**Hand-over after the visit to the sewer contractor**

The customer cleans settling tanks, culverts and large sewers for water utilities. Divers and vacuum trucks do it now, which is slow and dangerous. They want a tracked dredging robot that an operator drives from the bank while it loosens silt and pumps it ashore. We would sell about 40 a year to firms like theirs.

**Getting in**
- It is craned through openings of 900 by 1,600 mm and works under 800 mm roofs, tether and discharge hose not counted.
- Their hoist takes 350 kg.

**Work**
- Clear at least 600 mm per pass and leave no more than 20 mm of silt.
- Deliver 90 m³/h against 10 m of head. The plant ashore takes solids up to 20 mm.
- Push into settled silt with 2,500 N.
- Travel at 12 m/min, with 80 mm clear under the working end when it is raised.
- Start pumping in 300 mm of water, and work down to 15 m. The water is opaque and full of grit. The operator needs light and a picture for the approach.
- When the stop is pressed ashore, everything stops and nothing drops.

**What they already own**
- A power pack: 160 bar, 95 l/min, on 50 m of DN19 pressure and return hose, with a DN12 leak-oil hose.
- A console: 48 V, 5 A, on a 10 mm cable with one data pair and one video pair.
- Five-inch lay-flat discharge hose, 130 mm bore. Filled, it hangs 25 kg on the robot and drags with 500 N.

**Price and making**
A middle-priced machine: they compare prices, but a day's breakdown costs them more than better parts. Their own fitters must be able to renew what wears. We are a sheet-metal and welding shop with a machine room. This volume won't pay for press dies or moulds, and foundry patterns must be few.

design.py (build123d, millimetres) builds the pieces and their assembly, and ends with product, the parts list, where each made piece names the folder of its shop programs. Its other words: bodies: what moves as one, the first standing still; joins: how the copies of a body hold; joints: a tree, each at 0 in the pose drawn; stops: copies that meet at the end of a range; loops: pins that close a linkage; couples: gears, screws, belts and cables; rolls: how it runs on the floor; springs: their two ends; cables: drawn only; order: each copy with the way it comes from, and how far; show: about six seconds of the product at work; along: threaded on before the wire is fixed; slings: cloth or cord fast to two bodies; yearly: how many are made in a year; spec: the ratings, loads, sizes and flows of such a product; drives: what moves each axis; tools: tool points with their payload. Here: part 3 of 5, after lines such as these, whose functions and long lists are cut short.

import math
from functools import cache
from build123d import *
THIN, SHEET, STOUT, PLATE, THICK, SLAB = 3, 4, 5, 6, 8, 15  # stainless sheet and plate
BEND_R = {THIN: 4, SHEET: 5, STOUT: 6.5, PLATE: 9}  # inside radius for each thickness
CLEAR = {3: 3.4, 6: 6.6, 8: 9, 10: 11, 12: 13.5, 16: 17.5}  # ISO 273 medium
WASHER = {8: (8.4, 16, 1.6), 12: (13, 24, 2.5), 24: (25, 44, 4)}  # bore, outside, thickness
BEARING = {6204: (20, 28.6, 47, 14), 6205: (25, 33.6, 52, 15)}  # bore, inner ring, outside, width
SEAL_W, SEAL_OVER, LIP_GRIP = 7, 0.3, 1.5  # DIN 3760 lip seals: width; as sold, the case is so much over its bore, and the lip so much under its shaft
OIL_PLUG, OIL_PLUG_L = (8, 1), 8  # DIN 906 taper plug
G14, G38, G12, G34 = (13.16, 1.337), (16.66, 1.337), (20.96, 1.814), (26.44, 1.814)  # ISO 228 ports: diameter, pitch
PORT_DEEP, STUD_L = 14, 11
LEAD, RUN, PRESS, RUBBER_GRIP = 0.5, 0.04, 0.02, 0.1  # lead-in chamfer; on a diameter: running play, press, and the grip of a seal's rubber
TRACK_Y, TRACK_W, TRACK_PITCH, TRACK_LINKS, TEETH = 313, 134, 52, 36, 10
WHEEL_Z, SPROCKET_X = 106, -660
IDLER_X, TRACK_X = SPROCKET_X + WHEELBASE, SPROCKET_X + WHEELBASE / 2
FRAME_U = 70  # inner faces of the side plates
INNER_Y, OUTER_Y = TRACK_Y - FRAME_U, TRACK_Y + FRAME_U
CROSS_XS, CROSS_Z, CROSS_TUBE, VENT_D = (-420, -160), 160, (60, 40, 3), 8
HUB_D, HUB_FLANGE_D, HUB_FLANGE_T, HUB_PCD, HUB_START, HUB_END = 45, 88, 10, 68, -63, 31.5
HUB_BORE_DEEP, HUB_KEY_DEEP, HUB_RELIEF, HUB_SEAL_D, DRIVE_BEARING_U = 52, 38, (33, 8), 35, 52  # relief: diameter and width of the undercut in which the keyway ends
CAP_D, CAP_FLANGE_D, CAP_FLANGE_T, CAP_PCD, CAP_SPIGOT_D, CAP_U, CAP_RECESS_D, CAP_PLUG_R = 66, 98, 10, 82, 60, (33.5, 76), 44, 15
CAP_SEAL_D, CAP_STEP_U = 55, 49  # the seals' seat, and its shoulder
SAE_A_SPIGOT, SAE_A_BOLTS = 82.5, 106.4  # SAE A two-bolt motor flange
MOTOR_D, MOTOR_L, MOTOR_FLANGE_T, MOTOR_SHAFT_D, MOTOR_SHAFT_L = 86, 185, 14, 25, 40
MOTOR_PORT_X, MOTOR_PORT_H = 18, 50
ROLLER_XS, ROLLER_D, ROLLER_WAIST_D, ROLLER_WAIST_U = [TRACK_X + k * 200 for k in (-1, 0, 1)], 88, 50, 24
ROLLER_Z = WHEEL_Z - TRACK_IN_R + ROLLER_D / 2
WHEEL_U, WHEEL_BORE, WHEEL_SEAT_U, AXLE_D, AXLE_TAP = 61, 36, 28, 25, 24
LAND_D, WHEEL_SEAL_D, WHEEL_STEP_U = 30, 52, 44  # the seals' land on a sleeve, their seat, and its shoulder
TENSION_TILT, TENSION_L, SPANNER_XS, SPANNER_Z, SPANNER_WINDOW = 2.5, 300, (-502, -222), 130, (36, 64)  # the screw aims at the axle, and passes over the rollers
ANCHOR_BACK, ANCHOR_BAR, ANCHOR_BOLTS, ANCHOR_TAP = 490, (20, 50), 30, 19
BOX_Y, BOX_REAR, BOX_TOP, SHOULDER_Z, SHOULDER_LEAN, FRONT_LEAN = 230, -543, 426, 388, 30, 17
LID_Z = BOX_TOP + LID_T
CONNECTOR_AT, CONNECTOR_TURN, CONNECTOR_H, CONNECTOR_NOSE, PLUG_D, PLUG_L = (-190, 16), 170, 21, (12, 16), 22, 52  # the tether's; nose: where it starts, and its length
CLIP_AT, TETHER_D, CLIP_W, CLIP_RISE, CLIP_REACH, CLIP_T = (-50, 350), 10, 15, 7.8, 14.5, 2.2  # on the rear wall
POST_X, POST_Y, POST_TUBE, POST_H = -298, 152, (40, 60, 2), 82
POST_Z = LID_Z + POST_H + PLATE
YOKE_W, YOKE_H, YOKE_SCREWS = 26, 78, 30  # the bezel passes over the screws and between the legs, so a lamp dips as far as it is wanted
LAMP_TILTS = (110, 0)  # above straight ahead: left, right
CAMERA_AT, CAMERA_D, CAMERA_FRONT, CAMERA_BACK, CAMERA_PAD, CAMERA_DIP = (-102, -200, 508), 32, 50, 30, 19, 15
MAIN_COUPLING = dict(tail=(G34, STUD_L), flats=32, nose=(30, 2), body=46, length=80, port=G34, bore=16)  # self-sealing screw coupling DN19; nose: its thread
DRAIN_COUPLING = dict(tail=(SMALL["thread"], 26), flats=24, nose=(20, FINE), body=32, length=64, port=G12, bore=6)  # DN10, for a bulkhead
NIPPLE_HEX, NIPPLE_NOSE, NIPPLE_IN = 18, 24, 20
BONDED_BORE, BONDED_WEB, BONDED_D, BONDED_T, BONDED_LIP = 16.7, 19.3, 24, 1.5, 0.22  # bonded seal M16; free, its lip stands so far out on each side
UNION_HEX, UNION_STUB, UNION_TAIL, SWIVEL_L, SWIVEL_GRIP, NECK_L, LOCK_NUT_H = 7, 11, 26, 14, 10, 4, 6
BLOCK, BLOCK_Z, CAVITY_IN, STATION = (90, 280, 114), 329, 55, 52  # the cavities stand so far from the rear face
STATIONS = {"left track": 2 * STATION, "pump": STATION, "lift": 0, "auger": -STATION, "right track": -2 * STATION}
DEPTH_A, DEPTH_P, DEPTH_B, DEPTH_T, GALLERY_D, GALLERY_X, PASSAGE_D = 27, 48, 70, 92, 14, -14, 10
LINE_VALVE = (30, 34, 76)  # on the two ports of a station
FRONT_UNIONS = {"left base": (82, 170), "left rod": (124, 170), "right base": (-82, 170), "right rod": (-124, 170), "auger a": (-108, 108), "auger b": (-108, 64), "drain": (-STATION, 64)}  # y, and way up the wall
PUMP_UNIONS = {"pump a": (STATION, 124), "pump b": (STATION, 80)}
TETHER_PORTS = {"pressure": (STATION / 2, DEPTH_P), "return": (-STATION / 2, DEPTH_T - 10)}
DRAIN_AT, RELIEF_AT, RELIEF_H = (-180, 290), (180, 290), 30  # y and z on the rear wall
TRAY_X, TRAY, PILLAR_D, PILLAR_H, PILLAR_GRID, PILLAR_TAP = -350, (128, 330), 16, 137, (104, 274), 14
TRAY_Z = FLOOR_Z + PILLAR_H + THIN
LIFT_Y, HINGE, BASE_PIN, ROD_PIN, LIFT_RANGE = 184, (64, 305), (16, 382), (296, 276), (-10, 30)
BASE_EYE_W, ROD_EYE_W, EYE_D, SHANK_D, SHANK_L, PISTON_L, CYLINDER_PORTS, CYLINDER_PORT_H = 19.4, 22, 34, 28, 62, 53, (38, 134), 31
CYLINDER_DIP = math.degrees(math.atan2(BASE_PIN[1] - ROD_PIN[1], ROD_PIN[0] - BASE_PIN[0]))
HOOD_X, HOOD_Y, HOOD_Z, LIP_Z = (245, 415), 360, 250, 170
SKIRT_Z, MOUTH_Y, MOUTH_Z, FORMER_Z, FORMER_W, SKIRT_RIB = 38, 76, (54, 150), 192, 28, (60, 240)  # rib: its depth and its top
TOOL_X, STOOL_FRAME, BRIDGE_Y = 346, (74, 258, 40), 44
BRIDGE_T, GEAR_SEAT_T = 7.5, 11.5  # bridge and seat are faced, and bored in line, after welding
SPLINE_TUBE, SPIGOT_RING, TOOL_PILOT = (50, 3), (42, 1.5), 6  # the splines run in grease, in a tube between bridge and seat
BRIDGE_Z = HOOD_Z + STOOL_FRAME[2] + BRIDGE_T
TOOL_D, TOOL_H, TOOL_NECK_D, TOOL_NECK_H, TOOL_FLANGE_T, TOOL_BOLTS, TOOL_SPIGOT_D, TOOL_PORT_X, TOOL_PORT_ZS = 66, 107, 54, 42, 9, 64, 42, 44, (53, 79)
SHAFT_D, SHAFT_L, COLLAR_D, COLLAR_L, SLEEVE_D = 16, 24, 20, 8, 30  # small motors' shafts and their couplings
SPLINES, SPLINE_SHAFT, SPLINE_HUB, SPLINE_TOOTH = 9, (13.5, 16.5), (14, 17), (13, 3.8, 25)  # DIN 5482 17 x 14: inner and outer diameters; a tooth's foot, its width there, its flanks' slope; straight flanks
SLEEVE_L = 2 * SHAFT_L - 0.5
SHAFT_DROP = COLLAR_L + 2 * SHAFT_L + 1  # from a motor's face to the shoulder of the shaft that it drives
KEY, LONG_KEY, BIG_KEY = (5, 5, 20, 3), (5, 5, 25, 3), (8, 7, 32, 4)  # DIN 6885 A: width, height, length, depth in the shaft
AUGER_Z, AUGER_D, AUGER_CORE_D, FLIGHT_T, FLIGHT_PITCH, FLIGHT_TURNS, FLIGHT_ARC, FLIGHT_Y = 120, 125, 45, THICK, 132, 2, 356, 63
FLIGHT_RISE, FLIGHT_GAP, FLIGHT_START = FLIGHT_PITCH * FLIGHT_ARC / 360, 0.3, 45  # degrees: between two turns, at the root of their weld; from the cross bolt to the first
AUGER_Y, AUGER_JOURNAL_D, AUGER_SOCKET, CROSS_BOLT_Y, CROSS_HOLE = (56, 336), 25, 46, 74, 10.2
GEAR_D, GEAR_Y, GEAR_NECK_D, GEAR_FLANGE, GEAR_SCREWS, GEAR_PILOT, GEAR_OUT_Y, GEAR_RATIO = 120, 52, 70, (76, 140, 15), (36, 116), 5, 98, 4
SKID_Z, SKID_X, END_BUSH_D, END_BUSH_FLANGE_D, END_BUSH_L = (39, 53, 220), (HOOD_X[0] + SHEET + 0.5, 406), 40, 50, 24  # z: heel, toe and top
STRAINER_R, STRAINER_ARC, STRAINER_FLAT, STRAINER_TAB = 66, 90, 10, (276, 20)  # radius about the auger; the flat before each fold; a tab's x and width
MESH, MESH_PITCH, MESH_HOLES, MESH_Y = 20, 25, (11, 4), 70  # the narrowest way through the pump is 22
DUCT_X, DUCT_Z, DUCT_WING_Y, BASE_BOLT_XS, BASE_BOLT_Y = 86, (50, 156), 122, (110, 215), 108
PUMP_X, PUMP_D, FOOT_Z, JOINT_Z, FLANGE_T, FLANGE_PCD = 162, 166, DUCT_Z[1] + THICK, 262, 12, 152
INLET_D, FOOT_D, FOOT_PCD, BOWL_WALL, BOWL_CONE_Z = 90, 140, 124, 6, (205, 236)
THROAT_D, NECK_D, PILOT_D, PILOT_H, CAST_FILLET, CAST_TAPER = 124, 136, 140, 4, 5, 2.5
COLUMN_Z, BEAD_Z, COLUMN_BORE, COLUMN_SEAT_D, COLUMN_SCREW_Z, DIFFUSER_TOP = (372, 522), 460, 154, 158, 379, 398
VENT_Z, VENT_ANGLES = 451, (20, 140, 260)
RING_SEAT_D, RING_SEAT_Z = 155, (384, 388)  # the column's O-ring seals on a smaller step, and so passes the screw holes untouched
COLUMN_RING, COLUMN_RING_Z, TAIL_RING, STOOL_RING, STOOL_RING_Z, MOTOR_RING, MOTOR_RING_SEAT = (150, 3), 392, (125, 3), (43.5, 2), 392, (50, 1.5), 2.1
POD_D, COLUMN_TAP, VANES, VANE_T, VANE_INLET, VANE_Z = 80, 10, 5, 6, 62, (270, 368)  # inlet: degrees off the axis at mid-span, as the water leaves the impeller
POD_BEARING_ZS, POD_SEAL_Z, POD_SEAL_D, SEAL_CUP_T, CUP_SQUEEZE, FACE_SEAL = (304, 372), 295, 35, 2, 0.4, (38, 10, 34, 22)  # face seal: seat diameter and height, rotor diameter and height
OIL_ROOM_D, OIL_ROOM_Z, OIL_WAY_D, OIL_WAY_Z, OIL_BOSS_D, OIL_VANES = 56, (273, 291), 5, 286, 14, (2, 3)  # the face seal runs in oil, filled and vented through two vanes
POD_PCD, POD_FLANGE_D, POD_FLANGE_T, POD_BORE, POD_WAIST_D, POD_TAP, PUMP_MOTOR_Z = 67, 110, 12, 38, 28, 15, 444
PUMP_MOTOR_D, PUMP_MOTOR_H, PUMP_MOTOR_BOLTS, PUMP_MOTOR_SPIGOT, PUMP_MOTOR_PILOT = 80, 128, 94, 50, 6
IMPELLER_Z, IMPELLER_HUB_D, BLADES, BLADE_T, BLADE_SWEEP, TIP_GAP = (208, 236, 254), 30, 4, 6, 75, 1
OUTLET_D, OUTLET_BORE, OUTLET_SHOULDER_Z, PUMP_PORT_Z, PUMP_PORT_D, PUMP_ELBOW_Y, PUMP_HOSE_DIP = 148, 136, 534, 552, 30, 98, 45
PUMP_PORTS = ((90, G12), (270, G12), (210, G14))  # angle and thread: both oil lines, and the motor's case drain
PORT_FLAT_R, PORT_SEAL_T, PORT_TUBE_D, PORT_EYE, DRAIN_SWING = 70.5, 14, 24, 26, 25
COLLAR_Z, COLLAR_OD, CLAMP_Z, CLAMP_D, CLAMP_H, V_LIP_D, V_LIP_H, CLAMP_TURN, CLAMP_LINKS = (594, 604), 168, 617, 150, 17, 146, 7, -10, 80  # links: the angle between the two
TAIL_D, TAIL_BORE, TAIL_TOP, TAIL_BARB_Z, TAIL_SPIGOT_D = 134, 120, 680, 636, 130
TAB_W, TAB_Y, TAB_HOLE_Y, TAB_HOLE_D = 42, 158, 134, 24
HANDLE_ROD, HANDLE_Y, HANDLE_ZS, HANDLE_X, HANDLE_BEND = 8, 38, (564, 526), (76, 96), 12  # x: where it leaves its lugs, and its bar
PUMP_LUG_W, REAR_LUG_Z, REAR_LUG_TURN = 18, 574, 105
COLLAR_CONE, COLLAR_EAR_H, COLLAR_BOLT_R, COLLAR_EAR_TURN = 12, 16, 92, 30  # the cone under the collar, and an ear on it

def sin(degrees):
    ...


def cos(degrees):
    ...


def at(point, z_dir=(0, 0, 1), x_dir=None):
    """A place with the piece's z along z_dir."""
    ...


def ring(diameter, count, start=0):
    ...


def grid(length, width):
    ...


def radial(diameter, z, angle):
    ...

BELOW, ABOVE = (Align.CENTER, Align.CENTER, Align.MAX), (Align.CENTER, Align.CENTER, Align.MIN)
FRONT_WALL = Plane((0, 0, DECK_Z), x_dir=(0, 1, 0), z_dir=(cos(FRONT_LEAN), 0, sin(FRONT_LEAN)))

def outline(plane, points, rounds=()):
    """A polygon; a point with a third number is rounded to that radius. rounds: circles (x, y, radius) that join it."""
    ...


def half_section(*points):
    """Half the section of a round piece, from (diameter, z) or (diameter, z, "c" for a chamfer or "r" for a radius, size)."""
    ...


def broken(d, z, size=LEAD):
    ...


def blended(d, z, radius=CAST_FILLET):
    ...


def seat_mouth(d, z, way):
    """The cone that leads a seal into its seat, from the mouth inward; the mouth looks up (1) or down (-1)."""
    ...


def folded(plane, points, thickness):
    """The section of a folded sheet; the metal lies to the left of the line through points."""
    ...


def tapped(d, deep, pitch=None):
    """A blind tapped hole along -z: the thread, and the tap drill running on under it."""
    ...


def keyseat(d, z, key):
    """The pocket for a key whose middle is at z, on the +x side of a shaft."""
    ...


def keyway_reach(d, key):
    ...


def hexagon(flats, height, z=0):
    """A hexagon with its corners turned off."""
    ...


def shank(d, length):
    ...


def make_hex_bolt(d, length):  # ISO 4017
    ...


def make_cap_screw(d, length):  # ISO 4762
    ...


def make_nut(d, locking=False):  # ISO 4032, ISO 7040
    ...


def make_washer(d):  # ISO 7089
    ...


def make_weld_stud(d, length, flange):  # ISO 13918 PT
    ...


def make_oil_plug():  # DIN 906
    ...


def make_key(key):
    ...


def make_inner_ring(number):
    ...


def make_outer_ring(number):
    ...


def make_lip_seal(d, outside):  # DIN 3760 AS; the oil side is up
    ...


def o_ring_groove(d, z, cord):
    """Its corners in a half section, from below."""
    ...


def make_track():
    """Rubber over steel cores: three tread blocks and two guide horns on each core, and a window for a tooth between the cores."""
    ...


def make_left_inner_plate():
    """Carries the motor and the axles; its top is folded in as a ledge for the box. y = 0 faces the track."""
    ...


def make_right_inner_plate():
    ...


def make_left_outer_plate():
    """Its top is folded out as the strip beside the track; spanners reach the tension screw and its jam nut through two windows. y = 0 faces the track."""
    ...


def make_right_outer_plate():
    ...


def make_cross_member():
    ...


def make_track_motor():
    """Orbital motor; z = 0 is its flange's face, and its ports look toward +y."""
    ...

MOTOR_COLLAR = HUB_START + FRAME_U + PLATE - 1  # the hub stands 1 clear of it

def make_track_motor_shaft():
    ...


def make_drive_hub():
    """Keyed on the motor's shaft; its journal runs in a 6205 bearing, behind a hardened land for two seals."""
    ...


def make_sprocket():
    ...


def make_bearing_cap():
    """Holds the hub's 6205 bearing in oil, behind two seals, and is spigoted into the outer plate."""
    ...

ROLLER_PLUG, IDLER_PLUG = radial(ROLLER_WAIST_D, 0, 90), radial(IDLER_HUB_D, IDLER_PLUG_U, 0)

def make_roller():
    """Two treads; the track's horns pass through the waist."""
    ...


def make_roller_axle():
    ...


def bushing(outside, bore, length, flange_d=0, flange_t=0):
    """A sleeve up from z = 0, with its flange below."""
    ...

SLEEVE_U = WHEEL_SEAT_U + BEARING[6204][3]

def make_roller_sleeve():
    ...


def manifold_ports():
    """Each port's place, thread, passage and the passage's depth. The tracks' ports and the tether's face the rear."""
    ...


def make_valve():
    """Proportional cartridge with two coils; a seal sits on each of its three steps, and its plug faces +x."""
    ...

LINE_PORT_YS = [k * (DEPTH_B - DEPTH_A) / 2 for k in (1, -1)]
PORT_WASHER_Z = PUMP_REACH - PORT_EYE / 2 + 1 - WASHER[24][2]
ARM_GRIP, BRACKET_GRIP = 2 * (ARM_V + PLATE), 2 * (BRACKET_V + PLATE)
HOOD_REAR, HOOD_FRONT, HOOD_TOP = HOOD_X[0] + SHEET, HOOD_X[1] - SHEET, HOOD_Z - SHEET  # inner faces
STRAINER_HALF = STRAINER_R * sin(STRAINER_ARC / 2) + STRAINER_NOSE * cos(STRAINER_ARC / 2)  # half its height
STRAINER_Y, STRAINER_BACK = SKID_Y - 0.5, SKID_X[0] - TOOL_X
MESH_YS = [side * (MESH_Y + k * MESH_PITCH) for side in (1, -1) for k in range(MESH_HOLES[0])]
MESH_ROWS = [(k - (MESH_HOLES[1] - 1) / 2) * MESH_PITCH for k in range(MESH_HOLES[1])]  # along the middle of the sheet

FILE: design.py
def make_strainer():
    """Curved round the back of the auger, whose flights wipe all its holes: 345 cm2, so 0.8 m/s. Its edges are folded back to the skirt, and
    with that it makes a duct from both ends of the hood to the mouth. Its tabs stand in the skids; the origin is on the auger's axis."""
    def half_line(radius, half):
        """From the arc's end to the skirt."""
        x, z = -radius * cos(STRAINER_ARC / 2), radius * sin(STRAINER_ARC / 2)
        return (x, z), (x + (half - z) * math.tan(math.radians(STRAINER_ARC / 2)), half), (STRAINER_BACK, half)

    middle = STRAINER_R + SHEET / 2
    faces = ((STRAINER_R, STRAINER_HALF, BEND_R[SHEET] + SHEET), (STRAINER_R + SHEET, STRAINER_HALF - SHEET, BEND_R[SHEET]))
    with BuildPart() as strainer:
        with BuildSketch(Plane.XZ):
            with BuildLine():
                for radius, half, fold in faces:
                    CenterArc((0, 0), radius, 180, -STRAINER_ARC / 2)
                    FilletPolyline(*half_line(radius, half), radius=fold)
                Line(*((STRAINER_BACK, half) for _, half, _ in faces))
                mirror(about=Plane.XZ)
            make_face()
        extrude(amount=STRAINER_Y, both=True)
        with Locations([(STRAINER_TAB[0] - TOOL_X, 0, way * (STRAINER_HALF - SHEET / 2)) for way in (1, -1)]):
            Box(STRAINER_TAB[1], 2 * (STRAINER_Y + THICK), SHEET)
        with BuildPart(mode=Mode.PRIVATE) as hole:  # rolling opens it toward the back, so nothing wedges in it
            for radius in (middle - SHEET, middle + SHEET):
                with BuildSketch(Plane.YZ.offset(-radius)):
                    RectangleRounded(MESH, MESH * radius / middle, 3)
            loft(ruled=True)
        with Locations([Location((0, y, 0), (0, math.degrees(row / middle), 0)) for row in MESH_ROWS for y in MESH_YS]):
            add(hole.part, mode=Mode.SUBTRACT)
    return strainer.part


def rotor_room():
    return half_section((0, -COLLAR_L), (COLLAR_D + 0.1, -COLLAR_L), (COLLAR_D + 0.1, 9.9), (30.1, 9.9), (30.1, 44.1), (0, 44.1))


def make_tool_motor():
    """Orbital motor, shaft down; z = 0 is its flange's face, and its ports look toward -x."""
    with BuildPart() as case:
        revolve(half_section((0, -TOOL_PILOT), broken(TOOL_SPIGOT_D - RUN, -TOOL_PILOT), (TOOL_SPIGOT_D - RUN, 0), (TOOL_NECK_D, 0), (TOOL_NECK_D, TOOL_NECK_H - 6), (TOOL_D, TOOL_NECK_H), (TOOL_D, TOOL_H - 20), (TOOL_D - 2, TOOL_H - 20), (TOOL_D - 2, TOOL_H - 18), (TOOL_D, TOOL_H - 18), broken(TOOL_D, TOOL_H, 3), (0, TOOL_H)), Axis.Z)
        with Locations([(x, y, TOOL_FLANGE_T) for x, y in ring(TOOL_BOLTS + 4, 2, 90)]):
            Cylinder(12, TOOL_NECK_H - TOOL_FLANGE_T + 2, align=ABOVE, mode=Mode.SUBTRACT)  # room for the bolts
        with BuildSketch():
            Ellipse(TOOL_NECK_D / 2 + 4, TOOL_BOLTS / 2 + 10)
            with Locations(ring(TOOL_BOLTS, 2, 90)):
                Circle(CLEAR[8] / 2, mode=Mode.SUBTRACT)
        extrude(amount=TOOL_FLANGE_T)
        with Locations((-TOOL_PORT_X, 0, sum(TOOL_PORT_ZS) / 2)):
            Box(TOOL_PORT_X - 20, 30, TOOL_PORT_ZS[1] - TOOL_PORT_ZS[0] + 22, align=(Align.MIN, Align.CENTER, Align.CENTER))
        with Locations([at((-TOOL_PORT_X, 0, z), (-1, 0, 0)) for z in TOOL_PORT_ZS]):
            Cylinder(G14[0] / 2, PORT_DEEP, align=BELOW, mode=Mode.SUBTRACT)
        with Locations([(x, y, TOOL_H) for x, y in ring(TOOL_D - 20, 6, 30)]):
            Cylinder(4.5, 3, align=ABOVE)  # heads of the tie bolts
            with Locations((0, 0, 3)):
                Hole(2.5, 3)
        add(hexagon(11, 4, TOOL_H))  # drain plug
        revolve(rotor_room(), Axis.Z, mode=Mode.SUBTRACT)
    return case.part


SHAFT_KEY_Z = -COLLAR_L - SHAFT_L / 2


def spline_tooth(tip_d, play=0):
    """The corners of the tooth that lies on +x."""
    foot, width, slope = SPLINE_TOOTH
    half = [(x, width / 2 + play - (x - foot / 2) * math.tan(math.radians(slope))) for x in (foot / 2, tip_d / 2)]
    return [*((x, -y) for x, y in half), *half[::-1]]


def spline(diameters, length, play=0):
    with BuildPart() as shaft:
        with BuildSketch():
            Circle(diameters[0] / 2)
            with PolarLocations(0, SPLINES):
                Polygon(*spline_tooth(diameters[1], play), align=None)
        extrude(amount=length)
    return shaft.part


def motor_rotor():
    return half_section((0, 44), (30, 44), (30, 10), (COLLAR_D, 10), (COLLAR_D, -COLLAR_L), (0, -COLLAR_L))


def make_tool_motor_shaft():
    with BuildPart() as shaft:
        revolve(motor_rotor(), Axis.Z)
        with Locations((0, 0, -COLLAR_L - SHAFT_L)):
            add(spline(SPLINE_SHAFT, SHAFT_L))
    return shaft.part


def make_spline_sleeve():
    """Joins the tool motor to the bevel box."""
    with BuildPart() as sleeve:
        add(bushing(SLEEVE_D, SPLINE_HUB[0], SLEEVE_L))
        add(spline(SPLINE_HUB, SLEEVE_L, RUN), mode=Mode.SUBTRACT)
    return sleeve.part


def make_pump_motor_shaft():
    with BuildPart() as shaft:
        revolve(motor_rotor(), Axis.Z)
        revolve(Pos(0, 0, -COLLAR_L) * shank(SHAFT_D - PRESS, SHAFT_L), Axis.Z)
        add(keyseat(SHAFT_D, SHAFT_KEY_Z, KEY), mode=Mode.SUBTRACT)
    return shaft.part


def make_coupling():
    with BuildPart() as sleeve:
        add(bushing(SLEEVE_D, SHAFT_D, SLEEVE_L))
        Box(keyway_reach(SHAFT_D, KEY), KEY[0], SLEEVE_L, align=(Align.MIN, Align.CENTER, Align.MIN), mode=Mode.SUBTRACT)
    return sleeve.part


GEAR_TOP, GEAR_SHOULDER = HOOD_TOP - GEAR_SEAT_T - AUGER_Z, BRIDGE_Z - SHAFT_DROP - AUGER_Z
CROWN_R, TOOTH_FACE = 50, 0.7  # pitch radius; the teeth end at this share of it
PINION_R = CROWN_R / GEAR_RATIO


def make_bevel_box():
    """Oil-filled case; the origin is where its shafts meet."""
    with BuildPart() as case:
        with Locations(at((0, 0, 0), (0, 1, 0))):
            Cylinder(GEAR_D / 2, 2 * GEAR_Y - 20)
            Cylinder(GEAR_NECK_D / 2, 2 * GEAR_Y)
        revolve(half_section((0, 0), (GEAR_NECK_D, 0), (GEAR_NECK_D, GEAR_TOP), (TOOL_SPIGOT_D - RUN, GEAR_TOP), broken(TOOL_SPIGOT_D - RUN, GEAR_TOP + GEAR_PILOT), (0, GEAR_TOP + GEAR_PILOT)), Axis.Z)
        with BuildSketch(Plane.XY.offset(GEAR_TOP)):
            RectangleRounded(*GEAR_FLANGE[:2], 8)
            with Locations(grid(*GEAR_SCREWS)):
                Circle(8 / 2, mode=Mode.SUBTRACT)
        extrude(amount=-GEAR_FLANGE[2])
        with Locations(at((0, 0, 0), (0, 1, 0))):
            Cylinder(CROWN_R + 4, 2 * PINION_R + 16.2, mode=Mode.SUBTRACT)
            Hole(AUGER_JOURNAL_D / 2 + 0.05)
        revolve(half_section((0, 0), (2 * PINION_R + 4, 0), (2 * PINION_R + 4, CROWN_R + 8.1), (COLLAR_D + 0.1, CROWN_R + 8.1), (COLLAR_D + 0.1, 79.9), (36.1, 79.9), (36.1, 100.1), (COLLAR_D + 0.1, 100.1), (COLLAR_D + 0.1, GEAR_SHOULDER), (0, GEAR_SHOULDER)), Axis.Z, mode=Mode.SUBTRACT)
    return case.part


def make_bevel_input():
    with BuildPart() as shaft:
        revolve(half_section((0, TOOTH_FACE * CROWN_R), (2 * TOOTH_FACE * PINION_R - 0.4, TOOTH_FACE * CROWN_R), (2 * PINION_R - 0.4, CROWN_R), (COLLAR_D, CROWN_R + 8), (COLLAR_D, 80), (36, 80), (36, 100), (COLLAR_D, 100), (COLLAR_D, GEAR_SHOULDER), (0, GEAR_SHOULDER)), Axis.Z)
        with Locations((0, 0, GEAR_SHOULDER)):
            add(spline(SPLINE_SHAFT, SHAFT_L))
    return shaft.part


def make_bevel_output():
    d, side = AUGER_JOURNAL_D - PRESS, PINION_R + 8
    with BuildPart() as shaft:
        revolve(half_section((0, -GEAR_OUT_Y), broken(d, -GEAR_OUT_Y, 1), (d, -side), (34, -side), (34, -PINION_R - 2), (d, -PINION_R - 2), (d, TOOTH_FACE * PINION_R), (2 * TOOTH_FACE * CROWN_R, TOOTH_FACE * PINION_R), (2 * CROWN_R, PINION_R), (2 * CROWN_R - 8, side), (d, side), broken(d, GEAR_OUT_Y, 1), (0, GEAR_OUT_Y)), Axis.Z)
        with Locations([at((0, 0, k * CROSS_BOLT_Y), (1, 0, 0)) for k in (1, -1)]):
            Hole(CROSS_HOLE / 2)
    return shaft.part


def make_auger_shaft():
    """z is measured outward from the robot's middle; a cross bolt holds it on the bevel box."""
    start, end = AUGER_Y
    with BuildPart() as shaft:
        revolve(half_section((0, start + AUGER_SOCKET), (AUGER_JOURNAL_D, start + AUGER_SOCKET), broken(AUGER_JOURNAL_D, start), broken(AUGER_CORE_D, start, 1), broken(AUGER_CORE_D, end), (AUGER_JOURNAL_D, end), broken(AUGER_JOURNAL_D, end + END_BUSH_L, 1), (0, end + END_BUSH_L)), Axis.Z)
        with Locations(at((0, 0, CROSS_BOLT_Y), (1, 0, 0))):
            Hole(CROSS_HOLE / 2)
    return shaft.part


FLIGHT_RS = AUGER_CORE_D / 2 + 0.1, AUGER_D / 2


def flight_face(radii, way):
    """Three points of the flight's upper (1) or lower (-1) face, in a plane through the axis: the steeper the plate stands, the higher its section."""
    return [(r, way * FLIGHT_T / 2 * math.hypot(1, FLIGHT_PITCH / (math.tau * r))) for r in (radii[0], math.sqrt(radii[0] * radii[1]), radii[1])]


def flight(lefthand):
    """One turn: a split ring of plate, pressed to its pitch."""
    upper, lower = (flight_face(FLIGHT_RS, way) for way in (1, -1))
    with BuildPart() as screw:
        with BuildLine() as path:
            Helix(FLIGHT_PITCH, FLIGHT_RISE, FLIGHT_RS[0], lefthand=lefthand)
        with BuildSketch(Plane.XZ):
            with BuildLine():
                ThreePointArc(*upper)
                ThreePointArc(*lower)
                Line(upper[0], lower[0])
                Line(upper[-1], lower[-1])
            make_face()
        sweep(path=path.line, is_frenet=True)
    return screw.part


def make_right_hand_flight():
    return flight(False)


def make_left_hand_flight():
    return flight(True)


def make_suction_duct():
    """A trough from the hood's mouth, with a wing on each side for the pump's base."""
    side = MOUTH_Y + SHEET
    with BuildPart() as duct:
        extrude(folded(Plane.YZ.offset(DUCT_X), [(-DUCT_WING_Y, DUCT_Z[1] - SHEET), (-side, DUCT_Z[1] - SHEET), (-side, DUCT_Z[0]), (side, DUCT_Z[0]), (side, DUCT_Z[1] - SHEET), (DUCT_WING_Y, DUCT_Z[1] - SHEET)], SHEET), HOOD_X[0] - DUCT_X, dir=(1, 0, 0))
        with Locations([(x, k * BASE_BOLT_Y, DUCT_Z[1]) for x in BASE_BOLT_XS for k in (1, -1)]):
            Hole(CLEAR[8] / 2, SHEET)
    return duct.part


def make_duct_back():
    with BuildPart() as back:
        extrude(outline(Plane.YZ, [(-MOUTH_Y, DUCT_Z[0] + SHEET, BEND_R[SHEET] + 0.5), (MOUTH_Y, DUCT_Z[0] + SHEET, BEND_R[SHEET] + 0.5), (MOUTH_Y, DUCT_Z[1]), (-MOUTH_Y, DUCT_Z[1])]), SHEET, dir=(1, 0, 0))
    return back.part


# ---- Pump; each piece stands on the pump's axis at its height


def make_pump_base():
    side = DUCT_WING_Y - 1
    with BuildPart() as base:
        extrude(outline(Plane.XY.offset(DUCT_Z[1]), [(x - PUMP_X, y, 4) for x, y in ((DUCT_X, -side), (HOOD_X[0], -side), (HOOD_X[0], side), (DUCT_X, side))]), THICK, dir=(0, 0, 1))
        with Locations((0, 0, FOOT_Z)):
            Hole(INLET_D / 2)
            with Locations(ring(FOOT_PCD, 4, 45)):
                Hole(CLEAR[8] / 2)
            with Locations([(x - PUMP_X, k * BASE_BOLT_Y) for x in BASE_BOLT_XS for k in (1, -1)]):
                Hole(8 / 2)
    return base.part


def bowl_outside(stock=0):
    """The suction bowl's outside from foot to flange; stock is for its pattern."""
    neck, foot_top, under = INLET_D + 2 * BOWL_WALL, FOOT_Z + FLANGE_T, JOINT_Z - FLANGE_T - stock
    return [(FOOT_D + 2 * stock, FOOT_Z - stock), (FOOT_D + 2 * stock, foot_top - stock / 10), blended(neck, foot_top + CAST_TAPER), blended(neck, BOWL_CONE_Z[0] - 2, 15), blended(NECK_D, BOWL_CONE_Z[1] - 2, 15), blended(NECK_D, under, 2), (PUMP_D + 2 * stock, under), (PUMP_D + 2 * stock, JOINT_Z + stock)]


def make_suction_bowl():
    with BuildPart() as bowl:
        revolve(half_section(*bowl_outside(), broken(PILOT_D, JOINT_Z), (PILOT_D, JOINT_Z - PILOT_H), (THROAT_D, JOINT_Z - PILOT_H), (THROAT_D, BOWL_CONE_Z[1]), (INLET_D, BOWL_CONE_Z[0]), (INLET_D, FOOT_Z)), Axis.Z)
        with Locations([(x, y, JOINT_Z) for x, y in ring(FLANGE_PCD, 6, 30)]):
            Hole(CLEAR[6] / 2, FLANGE_T + 1)
        with Locations([(x, y, FOOT_Z) for x, y in ring(FOOT_PCD, 4, 45)]):
            Hole(8 / 2, FLANGE_T + 3)
    return bowl.part


POD_BOTTOM = JOINT_Z - PILOT_H + 0.5
FLARE_Z = COLUMN_Z[0] - 12


def diffuser_outside(stock=0):
    """From the flange's rim up to the ring under the column."""
    return [(PUMP_D + 2 * stock, JOINT_Z - stock), (PUMP_D + 2 * stock, JOINT_Z + FLANGE_T - stock / 6), blended(NECK_D, JOINT_Z + FLANGE_T + CAST_TAPER), blended(NECK_D, FLARE_Z - (PUMP_D - NECK_D) / 2, 15), (PUMP_D + 2 * stock, FLARE_Z + stock), (PUMP_D + 2 * stock, COLUMN_Z[0] + stock)]


VANE_ANGLES = [360 * (k + 0.5) / VANES for k in range(VANES)]  # at the oil ways' height
VANE_R, CAMBER_R = (POD_D + THROAT_D) / 4, (VANE_Z[1] - VANE_Z[0]) / sin(VANE_INLET)
PUMP_PLUGS = [radial(NECK_D - 2, OIL_WAY_Z, VANE_ANGLES[k]) for k in OIL_VANES]


def vane_section(lean):
    """Square to a vane's middle line, where that leans so far off the axis; unrolled, the line is an arc."""
    at_oil_way = math.degrees(math.asin((VANE_Z[1] - OIL_WAY_Z) / CAMBER_R))
    turn = math.degrees(CAMBER_R * (cos(lean) - cos(at_oil_way)) / VANE_R)
    return Plane((VANE_R * cos(turn), VANE_R * sin(turn), VANE_Z[1] - CAMBER_R * sin(lean)), x_dir=(cos(turn), sin(turn), 0), z_dir=(-sin(turn) * sin(lean), cos(turn) * sin(lean), cos(lean)))


def guide_vane():
    """Meets the swirl head on, and turns it along the axis; the way between two vanes is 22 wide at the least."""
    with BuildPart() as vane:
        for k in range(9):
            with BuildSketch(vane_section(VANE_INLET * (1 - k / 8))):
                Rectangle((NECK_D - POD_D) / 2 + 2, VANE_T)
        loft()
        fillet([edge for edge in vane.edges() if abs(edge.length - (NECK_D - POD_D) / 2 - 2) < 0.01], VANE_T / 2 - 0.5)
    return vane.part


def oil_room():
    low, high = OIL_ROOM_Z
    return half_section((0, low), blended(OIL_ROOM_D, low), blended(OIL_ROOM_D, high), (0, high))

def water_way(beyond=0):
    """The ring-shaped passage between pod and wall, less the guide vanes."""
    low, high = POD_BOTTOM - beyond, DIFFUSER_TOP + beyond
    with BuildPart() as way:
        revolve(half_section((POD_D, low), (THROAT_D, low), (THROAT_D, high), (POD_D, high)), Axis.Z)
        with PolarLocations(0, VANES, VANE_ANGLES[0]):
            add(guide_vane(), mode=Mode.SUBTRACT)
        fillet([edge for edge in way.edges(Select.LAST).sort_by(SortBy.LENGTH) if edge.length > CAMBER_R / 2], VANE_T / 2)  # along the flanks' roots, and on round both ends
        with Locations([radial(0, OIL_WAY_Z, VANE_ANGLES[k]) for k in OIL_VANES]):
            Cylinder(OIL_BOSS_D / 2, NECK_D / 2, align=ABOVE, mode=Mode.SUBTRACT)
    return way.part


COLUMN_SCREW_ANGLES = (20, 110, 200, 290)


def diffuser_body():
    """What the lathe sees: pilot, spigot, and the seats for two 6204 bearings, a lip seal and the face seal. The waist is both seals' shoulder."""
    seat, spigot, step, pilot = BEARING[6204][2], COLUMN_SEAT_D - 0.1, RING_SEAT_D - 0.1, PILOT_D - 0.1
    with BuildPart() as diffuser:
        revolve(half_section(broken(pilot, POD_BOTTOM), (pilot, JOINT_Z), *diffuser_outside(), (spigot, COLUMN_Z[0]), broken(spigot, RING_SEAT_Z[0]), (step, RING_SEAT_Z[0]), *o_ring_groove(step, COLUMN_RING_Z, COLUMN_RING[1]), broken(step, DIFFUSER_TOP, 1), broken(seat, DIFFUSER_TOP), (seat, POD_BEARING_ZS[0]), *seat_mouth(POD_SEAL_D, POD_BEARING_ZS[0], 1), (POD_SEAL_D, POD_SEAL_Z), (POD_WAIST_D, POD_SEAL_Z), (POD_WAIST_D, POD_BOTTOM + FACE_SEAL[1]), (FACE_SEAL[0], POD_BOTTOM + FACE_SEAL[1]), broken(FACE_SEAL[0], POD_BOTTOM, 1)), Axis.Z)
    return diffuser.part


def make_diffuser():
    """Wall, five guide vanes and the bearings' pod in one casting. Its flange is bedded on the bowl in sealant; the column's screws end blind."""
    with BuildPart() as diffuser:
        add(diffuser_body())
        add(water_way(1), mode=Mode.SUBTRACT)
        revolve(oil_room(), Axis.Z, mode=Mode.SUBTRACT)
        with Locations(PUMP_PLUGS):
            add(tapped(OIL_PLUG[0], OIL_PLUG_L + 2, OIL_PLUG[1]), mode=Mode.SUBTRACT)
            Cylinder(OIL_PLUG[0] / 2, 2, align=ABOVE, mode=Mode.SUBTRACT)
            Cylinder(OIL_WAY_D / 2, (NECK_D - POD_WAIST_D) / 2, align=BELOW, mode=Mode.SUBTRACT)
        with Locations([(x, y, JOINT_Z) for x, y in ring(FLANGE_PCD, 6, 30)]):
            Hole(6 / 2, FLANGE_T + 3)
        with Locations([(x, y, DIFFUSER_TOP) for x, y in ring(POD_PCD, 4, 45)]):
            add(tapped(6, POD_TAP), mode=Mode.SUBTRACT)
        with Locations([radial(COLUMN_SEAT_D, COLUMN_SCREW_Z, angle) for angle in COLUMN_SCREW_ANGLES]):
            add(tapped(6, COLUMN_TAP), mode=Mode.SUBTRACT)
    return diffuser.part


POD_COUNTERBORE = 11, 8


def make_motor_stool():
    """Its spigot shuts the bearings in, with 0.1 of float; the pump motor stands on its flange. An O-ring seals each of the two."""
    spigot, under, low = BEARING[6204][2] - RUN, PUMP_MOTOR_Z - POD_FLANGE_T, POD_BEARING_ZS[1] + BEARING[6204][3] + 0.1
    floor = PUMP_MOTOR_Z - PUMP_MOTOR_PILOT - 1
    with BuildPart() as stool:
        revolve(half_section((POD_BORE, low), broken(spigot, low), *o_ring_groove(spigot, STOOL_RING_Z, STOOL_RING[1]), (spigot, DIFFUSER_TOP), broken(POD_D, DIFFUSER_TOP), (POD_D, under), broken(POD_FLANGE_D, under, 2), broken(POD_FLANGE_D, PUMP_MOTOR_Z), broken(PUMP_MOTOR_SPIGOT, PUMP_MOTOR_Z, MOTOR_RING_SEAT), (PUMP_MOTOR_SPIGOT, floor), (POD_BORE, floor)), Axis.Z)
        with Locations([(x, y, PUMP_MOTOR_Z) for x, y in ring(POD_PCD, 4, 45)]):
            CounterBoreHole(CLEAR[6] / 2, POD_COUNTERBORE[0] / 2, POD_COUNTERBORE[1], PUMP_MOTOR_Z - DIFFUSER_TOP)
        with Locations([(x, y, PUMP_MOTOR_Z) for x, y in ring(PUMP_MOTOR_BOLTS, 2)]):
            Hole(8 / 2, POD_FLANGE_T)
    return stool.part


def make_pump_motor():
    """Gear motor, shaft down; z = 0 is its flange's face. A port looks to each side, and the case drain to the rear."""
    port = PUMP_PORT_Z - PUMP_MOTOR_Z
    with BuildPart() as case:
        revolve(half_section((0, -PUMP_MOTOR_PILOT), broken(PUMP_MOTOR_SPIGOT - RUN, -PUMP_MOTOR_PILOT), (PUMP_MOTOR_SPIGOT - RUN, 0), (PUMP_MOTOR_D, 0), blended(PUMP_MOTOR_D, PUMP_MOTOR_H, 6), (0, PUMP_MOTOR_H)), Axis.Z)
        with BuildSketch():
            SlotCenterToCenter(PUMP_MOTOR_BOLTS, POD_FLANGE_D - PUMP_MOTOR_BOLTS)
            with Locations(ring(PUMP_MOTOR_BOLTS, 2)):
                Circle(CLEAR[8] / 2, mode=Mode.SUBTRACT)
        extrude(amount=10)
        for angle, (d, _) in PUMP_PORTS:
            with Locations(radial(PUMP_MOTOR_D, port, angle)):
                Cylinder(PORT_TUBE_D / 2 + 2, 10, align=BELOW)
                Cylinder(d / 2, PORT_DEEP, align=BELOW, mode=Mode.SUBTRACT)
        revolve(rotor_room(), Axis.Z, mode=Mode.SUBTRACT)
    return case.part


PUMP_SHOULDER = PUMP_MOTOR_Z - SHAFT_DROP
IMPELLER_KEY_Z, PUMP_KEY_Z = IMPELLER_Z[1] - LONG_KEY[2] / 2, PUMP_SHOULDER + SHAFT_L / 2
PUMP_SHAFT_END = IMPELLER_Z[0] - 19


def make_pump_shaft():
    journal, slim, low, lower_top = BEARING[6204][0] + PRESS / 2, SHAFT_D - PRESS, IMPELLER_Z[0] + 1, POD_BEARING_ZS[0] + BEARING[6204][3]
    with BuildPart() as shaft:
        revolve(half_section((0, PUMP_SHAFT_END), broken(12, PUMP_SHAFT_END, 1.3), (12, low - 3), (9.4, low - 3), (9.4, low), broken(slim, low), (slim, IMPELLER_Z[1]), broken(journal - RUN, IMPELLER_Z[1]), (journal - RUN, POD_BEARING_ZS[0] - 2), (journal, POD_BEARING_ZS[0]), (journal, lower_top), (AXLE_D, lower_top), (AXLE_D, POD_BEARING_ZS[1]), (journal, POD_BEARING_ZS[1]), broken(journal, PUMP_SHOULDER), (slim, PUMP_SHOULDER), broken(slim, PUMP_SHOULDER + SHAFT_L), (0, PUMP_SHOULDER + SHAFT_L)), Axis.Z)
        add(keyseat(SHAFT_D, IMPELLER_KEY_Z, LONG_KEY), mode=Mode.SUBTRACT)
        add(keyseat(SHAFT_D, PUMP_KEY_Z, KEY), mode=Mode.SUBTRACT)
    return shaft.part


def make_bearing_spacer():
    """Between the outer rings: the stool holds the lower bearing down through it."""
    return bushing(BEARING[6204][2] - 0.2, BEARING[6204][2] - 7, POD_BEARING_ZS[1] - POD_BEARING_ZS[0] - BEARING[6204][3])


def make_seal_cup():
    return bushing(FACE_SEAL[0] + 2 * CUP_SQUEEZE, FACE_SEAL[0] - 2 * SEAL_CUP_T, FACE_SEAL[1])


def make_seal_seat():
    return bushing(FACE_SEAL[0] - 2 * SEAL_CUP_T, BEARING[6204][0] + 1, FACE_SEAL[1])


def make_seal_rotor():
    with BuildPart() as rotor:
        height, bore = POD_BOTTOM - IMPELLER_Z[1], BEARING[6204][0] + PRESS / 2 - RUN - RUBBER_GRIP
        revolve(half_section((bore, 0), (FACE_SEAL[2] - 8, 0), (FACE_SEAL[2] - 8, 4), (FACE_SEAL[2], 9), (FACE_SEAL[2], height - 3), (FACE_SEAL[2] - 6, height - 3), (FACE_SEAL[2] - 6, height), (bore, height)), Axis.Z)
    return rotor.part


def impeller_recess():
    """Room for the face seal."""
    _, boss, high = IMPELLER_Z
    return half_section((0, boss), blended(40, boss, 2), (POD_D - 12, high), (0, high))


def impeller_casting():
    """Semi-open and mixed-flow: four backward-swept blades under a conical shroud."""
    low, _, high = IMPELLER_Z
    root, tip = IMPELLER_HUB_D / 2 - 3, THROAT_D / 2 + 4
    slope = (THROAT_D - INLET_D) / (BOWL_CONE_Z[1] - BOWL_CONE_Z[0])
    with BuildPart() as impeller:
        with BuildSketch(Plane.XY.offset(low)):
            with BuildSketch(mode=Mode.PRIVATE) as blade:
                with BuildLine():
                    arc = ThreePointArc(*[(r * cos(turn), r * sin(turn)) for r, turn in ((root, 0), ((root + tip) / 2, -0.6 * BLADE_SWEEP), (tip, -BLADE_SWEEP))], mode=Mode.PRIVATE)
                SlotArc(arc, BLADE_T)
            with PolarLocations(0, BLADES):
                add(blade.sketch)
        extrude(amount=high - low)
        revolve(half_section((0, low), (INLET_D + slope * (low - BOWL_CONE_Z[0]) - 2 * TIP_GAP, low), (THROAT_D - 2 * TIP_GAP, BOWL_CONE_Z[1]), (THROAT_D - 2 * TIP_GAP, high), (0, high)), Axis.Z, mode=Mode.INTERSECT)
        revolve(half_section((0, low), (IMPELLER_HUB_D, low), blended(IMPELLER_HUB_D, low + 10, 12), (POD_D, high - 3), (POD_D, high), (0, high)), Axis.Z)
        fillet([edge for edge in impeller.edges().filter_by(GeomType.BSPLINE) + impeller.edges().filter_by(Axis.Z).filter_by_position(Axis.Z, low, low + 10) if math.hypot(*tuple(edge @ 0.5)[:2]) < POD_D / 2 and abs((edge @ 0.5).Y) > 0.01], 2)
        revolve(impeller_recess(), Axis.Z, mode=Mode.SUBTRACT)
    return impeller.part


def make_impeller():
    """Shims behind its hub close a worn tip gap; bowl and impeller are then renewed together."""
    with BuildPart() as impeller:
        add(impeller_casting())
        with Locations((0, 0, IMPELLER_Z[0])):
            Cylinder(SHAFT_D / 2, IMPELLER_Z[1] - IMPELLER_Z[0], align=ABOVE, mode=Mode.SUBTRACT)
            Box(keyway_reach(SHAFT_D, KEY), KEY[0], IMPELLER_Z[1] - IMPELLER_Z[0], align=(Align.MIN, Align.CENTER, Align.MIN), mode=Mode.SUBTRACT)
    return impeller.part


def make_column():
    low, high = COLUMN_Z
    with BuildPart() as column:
        revolve(half_section(broken(COLUMN_SEAT_D, low, 1), broken(PUMP_D, low), (PUMP_D, BEAD_Z - 3), (PUMP_D + 3, BEAD_Z - 1), (PUMP_D + 3, BEAD_Z + 1), (PUMP_D, BEAD_Z + 3), broken(PUMP_D, high, 1), broken(COLUMN_BORE, high), (COLUMN_BORE, DIFFUSER_TOP + 1), (RING_SEAT_D, DIFFUSER_TOP + 1), (RING_SEAT_D, RING_SEAT_Z[1]), (COLUMN_SEAT_D, RING_SEAT_Z[0])), Axis.Z)
        with Locations([radial(PUMP_D, COLUMN_SCREW_Z, angle) for angle in COLUMN_SCREW_ANGLES]):
            Hole(CLEAR[6] / 2, 8)
        with Locations([radial(PUMP_D, VENT_Z, angle) for angle in VENT_ANGLES]):
            Hole(6 / 2, 8)
    return column.part


def make_outlet():
    """Welded on the column; it ends in a lip for the V-band clamp."""
    low, lip = COLUMN_Z[1], CLAMP_Z - V_LIP_H
    with BuildPart() as outlet:
        revolve(half_section((COLUMN_BORE - 8, low - 4), broken(COLUMN_BORE - 0.1, low - 4), (COLUMN_BORE - 0.1, low), broken(PUMP_D, low, 1), (PUMP_D, low + 4), (OUTLET_D, OUTLET_SHOULDER_Z + 4), (OUTLET_D, COLLAR_Z[0] - COLLAR_CONE), (COLLAR_OD, COLLAR_Z[0]), broken(COLLAR_OD, COLLAR_Z[1], 1), (V_LIP_D - 8, COLLAR_Z[1]), (V_LIP_D - 8, lip), (V_LIP_D, lip + 4), (V_LIP_D, CLAMP_Z), broken(TAIL_SPIGOT_D, CLAMP_Z, 1), (TAIL_SPIGOT_D, COLLAR_Z[0]), (OUTLET_BORE, COLLAR_Z[0] - 10), (OUTLET_BORE, OUTLET_SHOULDER_Z)), Axis.Z)
        with Locations([radial(2 * PORT_FLAT_R, PUMP_PORT_Z, angle) for angle, _ in PUMP_PORTS]):
            Cylinder(WASHER[24][1] / 2, PORT_SEAL_T, align=ABOVE, mode=Mode.SUBTRACT)
            Hole(PUMP_PORT_D / 2, 8)
    return outlet.part


TAIL_RING_Z = CLAMP_Z - 7


def make_hose_tail():
    """For 5 inch lay-flat hose of 130 bore."""
    spigot, root = TAIL_SPIGOT_D - 0.1, TAIL_D - 4
    with BuildPart() as tail:
        revolve(half_section(broken(TAIL_BORE, CLAMP_Z - 13), broken(spigot, CLAMP_Z - 13, 1), *o_ring_groove(spigot, TAIL_RING_Z, TAIL_RING[1]), (spigot, CLAMP_Z), (V_LIP_D, CLAMP_Z), (V_LIP_D, CLAMP_Z + V_LIP_H - 4), (V_LIP_D - 8, CLAMP_Z + V_LIP_H), (root, CLAMP_Z + V_LIP_H), (root, TAIL_BARB_Z), (TAIL_D, TAIL_BARB_Z + 3), (TAIL_D, TAIL_BARB_Z + 18), (root + 2, TAIL_BARB_Z + 21), (root + 2, TAIL_BARB_Z + 25), (TAIL_D, TAIL_BARB_Z + 28), broken(TAIL_D, TAIL_TOP, 1), broken(TAIL_BORE + 6, TAIL_TOP), (TAIL_BORE + 6, TAIL_BARB_Z + 24), (TAIL_BORE, TAIL_BARB_Z)), Axis.Z)
    return tail.part


def make_band_clamp():
    """Rolled V-band with two wire links: one hangs on an over-centre lever, and the other sets the length. z = 0 is the joint."""
    radius, flank = CLAMP_D / 2, [(V_LIP_D - 6, V_LIP_H - 1), (V_LIP_D, V_LIP_H - 4)]
    inside = [*flank, *((d, -z) for d, z in flank[::-1])]
    outside = [(V_LIP_D - 6, -CLAMP_H / 2), (CLAMP_D, 3 - V_LIP_H), (CLAMP_D, V_LIP_H - 3), (V_LIP_D - 6, CLAMP_H / 2)]
    with BuildPart() as clamp:
        revolve(half_section(*inside, *outside), Axis.Z)
        with PolarLocations(radius, 2, 0, 2 * CLAMP_LINKS):
            Box(20, 3, 2 * CLAMP_H, mode=Mode.SUBTRACT)
            with Locations([(0, k * 24, 0) for k in (1, -1)]):
                Cylinder(5.5, CLAMP_H)
                Hole(4)
            with Locations([at((4.75, 0, k * 6), (0, 1, 0)) for k in (1, -1)]):
                Cylinder(1.5, 60)
        with BuildSketch():
            with BuildLine():
                lever = CenterArc((0, 0), radius + 6, 20.5, 34, mode=Mode.PRIVATE)
            SlotArc(lever, 2)
        extrude(amount=CLAMP_H / 2 - 1, both=True)
    return clamp.part


def make_pump_tab():
    with BuildPart() as tab:
        with BuildSketch():
            with Locations((0, TAB_Y / 2)):
                RectangleRounded(TAB_W, TAB_Y, 3)
            Circle(COLLAR_OD / 2, mode=Mode.SUBTRACT)
            with Locations((0, TAB_HOLE_Y)):
                Circle(TAB_HOLE_D / 2, mode=Mode.SUBTRACT)
        extrude(amount=PLATE)
    return tab.part


def make_pump_lug():
    """Its back fits the outlet; two carry the handle, and a third stands behind the left tab."""
    with BuildPart() as lug:
        with BuildSketch():
            with Locations((HANDLE_X[0] / 2, HANDLE_Y)):
                RectangleRounded(HANDLE_X[0], PUMP_LUG_W, 2)
            Circle(OUTLET_D / 2, mode=Mode.SUBTRACT)
        extrude(amount=SLAB / 2, both=True)
    return lug.part


COLLAR_BOLT = at((COLLAR_BOLT_R, -PLATE / 2, -COLLAR_EAR_H / 2), (0, -1, 0))


def make_collar_ear():
    """Its back fits the cone under the collar; a bolt lies across it. z = 0 is the collar's lower edge."""
    tip = COLLAR_BOLT_R + COLLAR_EAR_H / 2
    with BuildPart() as ear:
        extrude(outline(Plane.XZ, [(COLLAR_OD / 2, 0), (OUTLET_D / 2, -COLLAR_CONE), (OUTLET_D / 2, -COLLAR_EAR_H), (tip, -COLLAR_EAR_H, 4), (tip, 0, 4)]), PLATE / 2, both=True)
        with Locations(COLLAR_BOLT):
            Hole(6 / 2)
    return ear.part


def make_pump_handle():
    (top, bottom), (start, bar) = HANDLE_ZS, HANDLE_X
    half = [(start, HANDLE_Y, top), (bar, HANDLE_Y, top), (bar, HANDLE_Y, bottom)]
    with BuildPart() as handle:
        with BuildLine():
            FilletPolyline(*half, *[(x, -y, z) for x, y, z in half[::-1]], radius=HANDLE_BEND)
        with BuildSketch(Plane(half[0], z_dir=(1, 0, 0))):
            Circle(HANDLE_ROD / 2)
        sweep()
    return handle.part


# ---- Places; each pair is left, then right
SIDES = (1, -1)


def on_track(x, z, side, u=0, way=1):
    """On a wheel's axis, with z outward (or inward) and y up."""
    return at((x, side * (TRACK_Y + u), z), (0, side * way, 0), (-side * way, 0, 0))


def turned_over(z):
    return at((0, 0, z), (0, 0, -1))


ROLLERS = [(x, ROLLER_Z, side) for side in SIDES for x in ROLLER_XS]
IDLERS = [(IDLER_X, WHEEL_Z, side) for side in SIDES]
SPROCKETS = [on_track(SPROCKET_X, WHEEL_Z, side) for side in SIDES]
MOTORS = [place * Pos(0, 0, -FRAME_U - PLATE) for place in SPROCKETS]
PLATE_FACES = ((FRAME_U + SHEET, 1), (-FRAME_U - PLATE, -1))
TENSION_WAY = [cos(TENSION_TILT), 0, -sin(TENSION_TILT)]
TENSIONERS = [at((IDLER_X, side * TRACK_Y, WHEEL_Z), TENSION_WAY) for side in SIDES]
SPRING_BACK = ANCHOR_BACK - ANCHOR_BAR[0] / 2
REAR_WALL = Plane((BOX_REAR, 0, 0), x_dir=(0, -1, 0), z_dir=(-1, 0, 0))
SMALL_UNIONS = {name: FRONT_WALL * Pos(*spot) for name, spot in FRONT_UNIONS.items()}
LARGE_UNIONS = {name: FRONT_WALL * Pos(*spot) for name, spot in PUMP_UNIONS.items()}
DRAIN, RELIEF = (REAR_WALL * Pos(-y, z) for y, z in (DRAIN_AT, RELIEF_AT))
DRAIN_NIPPLE = DRAIN * Pos(0, 0, BONDED_T)
CONNECTOR = Location((*CONNECTOR_AT, LID_Z), CONNECTOR_TURN)
PLUG = CONNECTOR * at((CONNECTOR_NOSE[0], 0, CONNECTOR_H), (1, 0, 0))
CLIP = REAR_WALL * Pos(CLIP_REACH - CLIP_AT[0], CLIP_AT[1])
OUTER_END, INNER_END = Pos(0, 0, UNION_HEX + UNION_STUB - SWIVEL_GRIP), turned_over(SWIVEL_GRIP - UNION_TAIL)
MANIFOLD = Pos(BOX_REAR + PLATE + CAVITY_IN, 0, BLOCK_Z)
PORTS = {name: MANIFOLD * port[0] for name, port in manifold_ports().items()}
CHECK, CROSS_RELIEF = (MANIFOLD * at((BLOCK[0] - CAVITY_IN, STATIONS[name], -(DEPTH_A + DEPTH_B) / 2), (1, 0, 0)) for name in ("lift", "auger"))
LIFT_PORTS = {line: CHECK * Pos(0, y, LINE_VALVE[0]) for line, y in zip(("base", "rod"), LINE_PORT_YS)}
AUGER_PORTS = {line: CROSS_RELIEF * Pos(0, y, LINE_VALVE[0]) for line, y in zip(("auger a", "auger b"), LINE_PORT_YS)}
COUPLED = Pos(0, 0, NIPPLE_HEX + NIPPLE_NOSE - NIPPLE_IN)
TETHER_ENDS = {**{name: PORTS[name] * COUPLED * Pos(0, 0, MAIN_COUPLING["length"]) for name in TETHER_PORTS}, "leak oil": DRAIN_NIPPLE * COUPLED * Pos(0, 0, DRAIN_COUPLING["length"])}
MOTOR_PORTS = {f"{name} {line}": at((SPROCKET_X + k * MOTOR_PORT_X, STATIONS[f"{name} track"], WHEEL_Z + MOTOR_PORT_H)) for name in ("left", "right") for line, k in (("a", -1), ("b", 1))}
TRAY_TOP = Pos(TRAY_X, 0, TRAY_Z)
POSTS = [Pos(POST_X, side * POST_Y, POST_Z) for side in SIDES]
LAMPS = [post * Location((0, 0, YOKE_H), (0, 90 - tilt, 0)) for post, tilt in zip(POSTS, LAMP_TILTS)]
CAMERA = Location(CAMERA_AT, (0, 90 + CAMERA_DIP, 0))
BARRELS = [Location((BASE_PIN[0], side * LIFT_Y, BASE_PIN[1]), (0, 90 + CYLINDER_DIP, 0)) * Rot(0, 0, 180) for side in SIDES]
CYLINDER_BANJOS = [barrel * at((CYLINDER_PORT_H, 0, z), (1, 0, 0), way) for barrel, side in zip(BARRELS, SIDES) for z, way in zip(CYLINDER_PORTS, ((0, 0, 1), (0, side, -1)))]
PINS = [(spot, side, grip) for spot, grip in ((HINGE, ARM_GRIP), (BASE_PIN, BRACKET_GRIP), (ROD_PIN, ARM_GRIP)) for side in SIDES]
TOOL, GEAR, PUMP = Pos(TOOL_X, 0, BRIDGE_Z), Pos(TOOL_X, 0, AUGER_Z), Pos(PUMP_X, 0, 0)
COLLAR_EAR = PUMP * Location((0, 0, COLLAR_Z[0]), (0, 0, COLLAR_EAR_TURN))
AUGERS = [GEAR * at((0, 0, 0), (0, side, 0)) for side in SIDES]
TOOL_BANJOS = [TOOL * at((-TOOL_PORT_X, 0, z), (-1, 0, 0), (0, -cos(30), sin(30))) for z in TOOL_PORT_ZS]
PUMP_MOTOR = PUMP * Pos(0, 0, PUMP_MOTOR_Z)
PUMP_BANJOS = [PUMP * at((0, side * PUMP_MOTOR_D / 2, PUMP_PORT_Z), (0, side, 0), (cos(PUMP_HOSE_DIP), 0, -sin(PUMP_HOSE_DIP))) for side in SIDES]
DRAIN_BANJO = PUMP * radial(PUMP_MOTOR_D, PUMP_PORT_Z, PUMP_PORTS[2][0]) * Rot(0, 0, 180 - DRAIN_SWING)
PORT_WASHERS = [place * Pos(0, 0, PORT_WASHER_Z) for place in (*PUMP_BANJOS, DRAIN_BANJO)]


def on_pin(spot, side, v, way=1):
    return at((spot[0], side * (LIFT_Y + v), spot[1]), (0, side * way, 0))


def on_auger(side, turns):
    angle = turns * (FLIGHT_ARC + FLIGHT_GAP)
    return AUGERS[side < 0] * Location((0, 0, FLIGHT_Y + FLIGHT_PITCH * angle / 360), side * (FLIGHT_START + angle))


def key_in(place, d, z, key):
    return place * Pos(d / 2 - key[3], 0, z)


if __name__ == "__main__":
    lock_nut_8, lock_nut_12, washer_8, washer_12 = make_nut(8, True), make_nut(12, True), make_washer(8), make_washer(12)
    bolt_6, bolt_8x16, bolt_8x20, cap_8x25 = make_hex_bolt(6, 12), make_hex_bolt(8, 16), make_hex_bolt(8, 20), make_cap_screw(8, 25)
    inner_6204, outer_6204, stud, valve = make_inner_ring(6204), make_outer_ring(6204), make_weld_stud(8, 20, 9), make_valve()
    wheel_seal, hub_seal, oil_plug = make_lip_seal(LAND_D, WHEEL_SEAL_D), make_lip_seal(HUB_SEAL_D, CAP_SEAL_D), make_oil_plug()
    wheel_ends = [(wheel, way) for wheel in ROLLERS + IDLERS for way in SIDES]

    def many(piece, places):
        return [place * piece for place in places]

    assembly = Compound(children=[
        Pos(0, INNER_Y, 0) * make_left_inner_plate(),  # Left inner plate-1
        Pos(0, -INNER_Y, 0) * make_right_inner_plate(),  # Right inner plate-1
        Pos(0, OUTER_Y, 0) * make_left_outer_plate(),  # Left outer plate-1
        Pos(0, -OUTER_Y, 0) * make_right_outer_plate(),  # Right outer plate-1
        *many(make_cross_member(), [at((x, PLATE - INNER_Y, CROSS_Z), (0, 1, 0)) for x in CROSS_XS]),  # Cross member
        *many(make_track(), [Pos(TRACK_X, side * TRACK_Y, WHEEL_Z) for side in SIDES]),  # Track
        *many(make_track_motor(), MOTORS),  # Track motor
        *many(make_track_motor_shaft(), MOTORS),  # Track motor shaft
        *many(make_cap_screw(12, 35), [motor * Pos(x, y) * turned_over(-MOTOR_FLANGE_T) for motor in MOTORS for x, y in ring(SAE_A_BOLTS, 2)]),  # Motor screw
        *many(make_nut(12), [motor * Pos(x, y, PLATE) for motor in MOTORS for x, y in ring(SAE_A_BOLTS, 2)]),  # Motor nut
        *many(make_key(BIG_KEY), [key_in(motor, MOTOR_SHAFT_D, MOTOR_COLLAR + MOTOR_SHAFT_L / 2, BIG_KEY) for motor in MOTORS]),  # Hub key
        *many(make_drive_hub(), SPROCKETS),  # Drive hub
        *many(make_sprocket(), SPROCKETS),  # Sprocket
        *many(cap_8x25, [place * Pos(x, y, SLAB / 2) for place in SPROCKETS for x, y in ring(HUB_PCD, 6)]),  # Sprocket screw
        *many(make_inner_ring(6205), [place * Pos(0, 0, DRIVE_BEARING_U) for place in SPROCKETS]),  # Hub bearing inner ring
        *many(make_outer_ring(6205), [place * Pos(0, 0, DRIVE_BEARING_U) for place in SPROCKETS]),  # Hub bearing outer ring
        *many(hub_seal, [place * Pos(0, 0, CAP_STEP_U - SEAL_W) for place in SPROCKETS]),  # Hub seal
        *many(hub_seal, [place * turned_over(CAP_STEP_U - SEAL_W) for place in SPROCKETS]),  # Hub water seal
        *many(make_bearing_cap(), SPROCKETS),  # Bearing cap
        *many(bolt_8x16, [place * Pos(x, y, FRAME_U + SHEET) for place in SPROCKETS for x, y in ring(CAP_PCD, 4, 45)]),  # Cap bolt
        *many(oil_plug, [place * Pos(0, CAP_PLUG_R, CAP_U[1]) for place in SPROCKETS]),  # Cap plug
        *many(make_roller(), [on_track(*wheel) for wheel in ROLLERS]),  # Roller
        *many(make_roller_axle(), [on_track(*wheel) for wheel in ROLLERS]),  # Roller axle
        *many(make_roller_sleeve(), [on_track(*wheel, way * SLEEVE_U, way) for wheel in ROLLERS for way in SIDES]),  # Roller sleeve
        *many(make_hex_bolt(10, 25), [on_track(*wheel, *face) for wheel in ROLLERS for face in PLATE_FACES]),  # Roller bolt
        *many(inner_6204, [on_track(*wheel, way * WHEEL_SEAT_U, way) for wheel, way in wheel_ends]),  # Wheel bearing inner ring
        *many(outer_6204, [on_track(*wheel, way * WHEEL_SEAT_U, way) for wheel, way in wheel_ends]),  # Wheel bearing outer ring
        *many(wheel_seal, [on_track(*wheel, way * (WHEEL_STEP_U + SEAL_W), -way) for wheel, way in wheel_ends]),  # Wheel seal
        *many(wheel_seal, [on_track(*wheel, way * (WHEEL_STEP_U + SEAL_W), way) for wheel, way in wheel_ends]),  # Wheel water seal
        *many(oil_plug, [*(on_track(*wheel) * ROLLER_PLUG for wheel in ROLLERS), *(on_track(*wheel) * IDLER_PLUG for wheel in IDLERS)]),  # Wheel plug
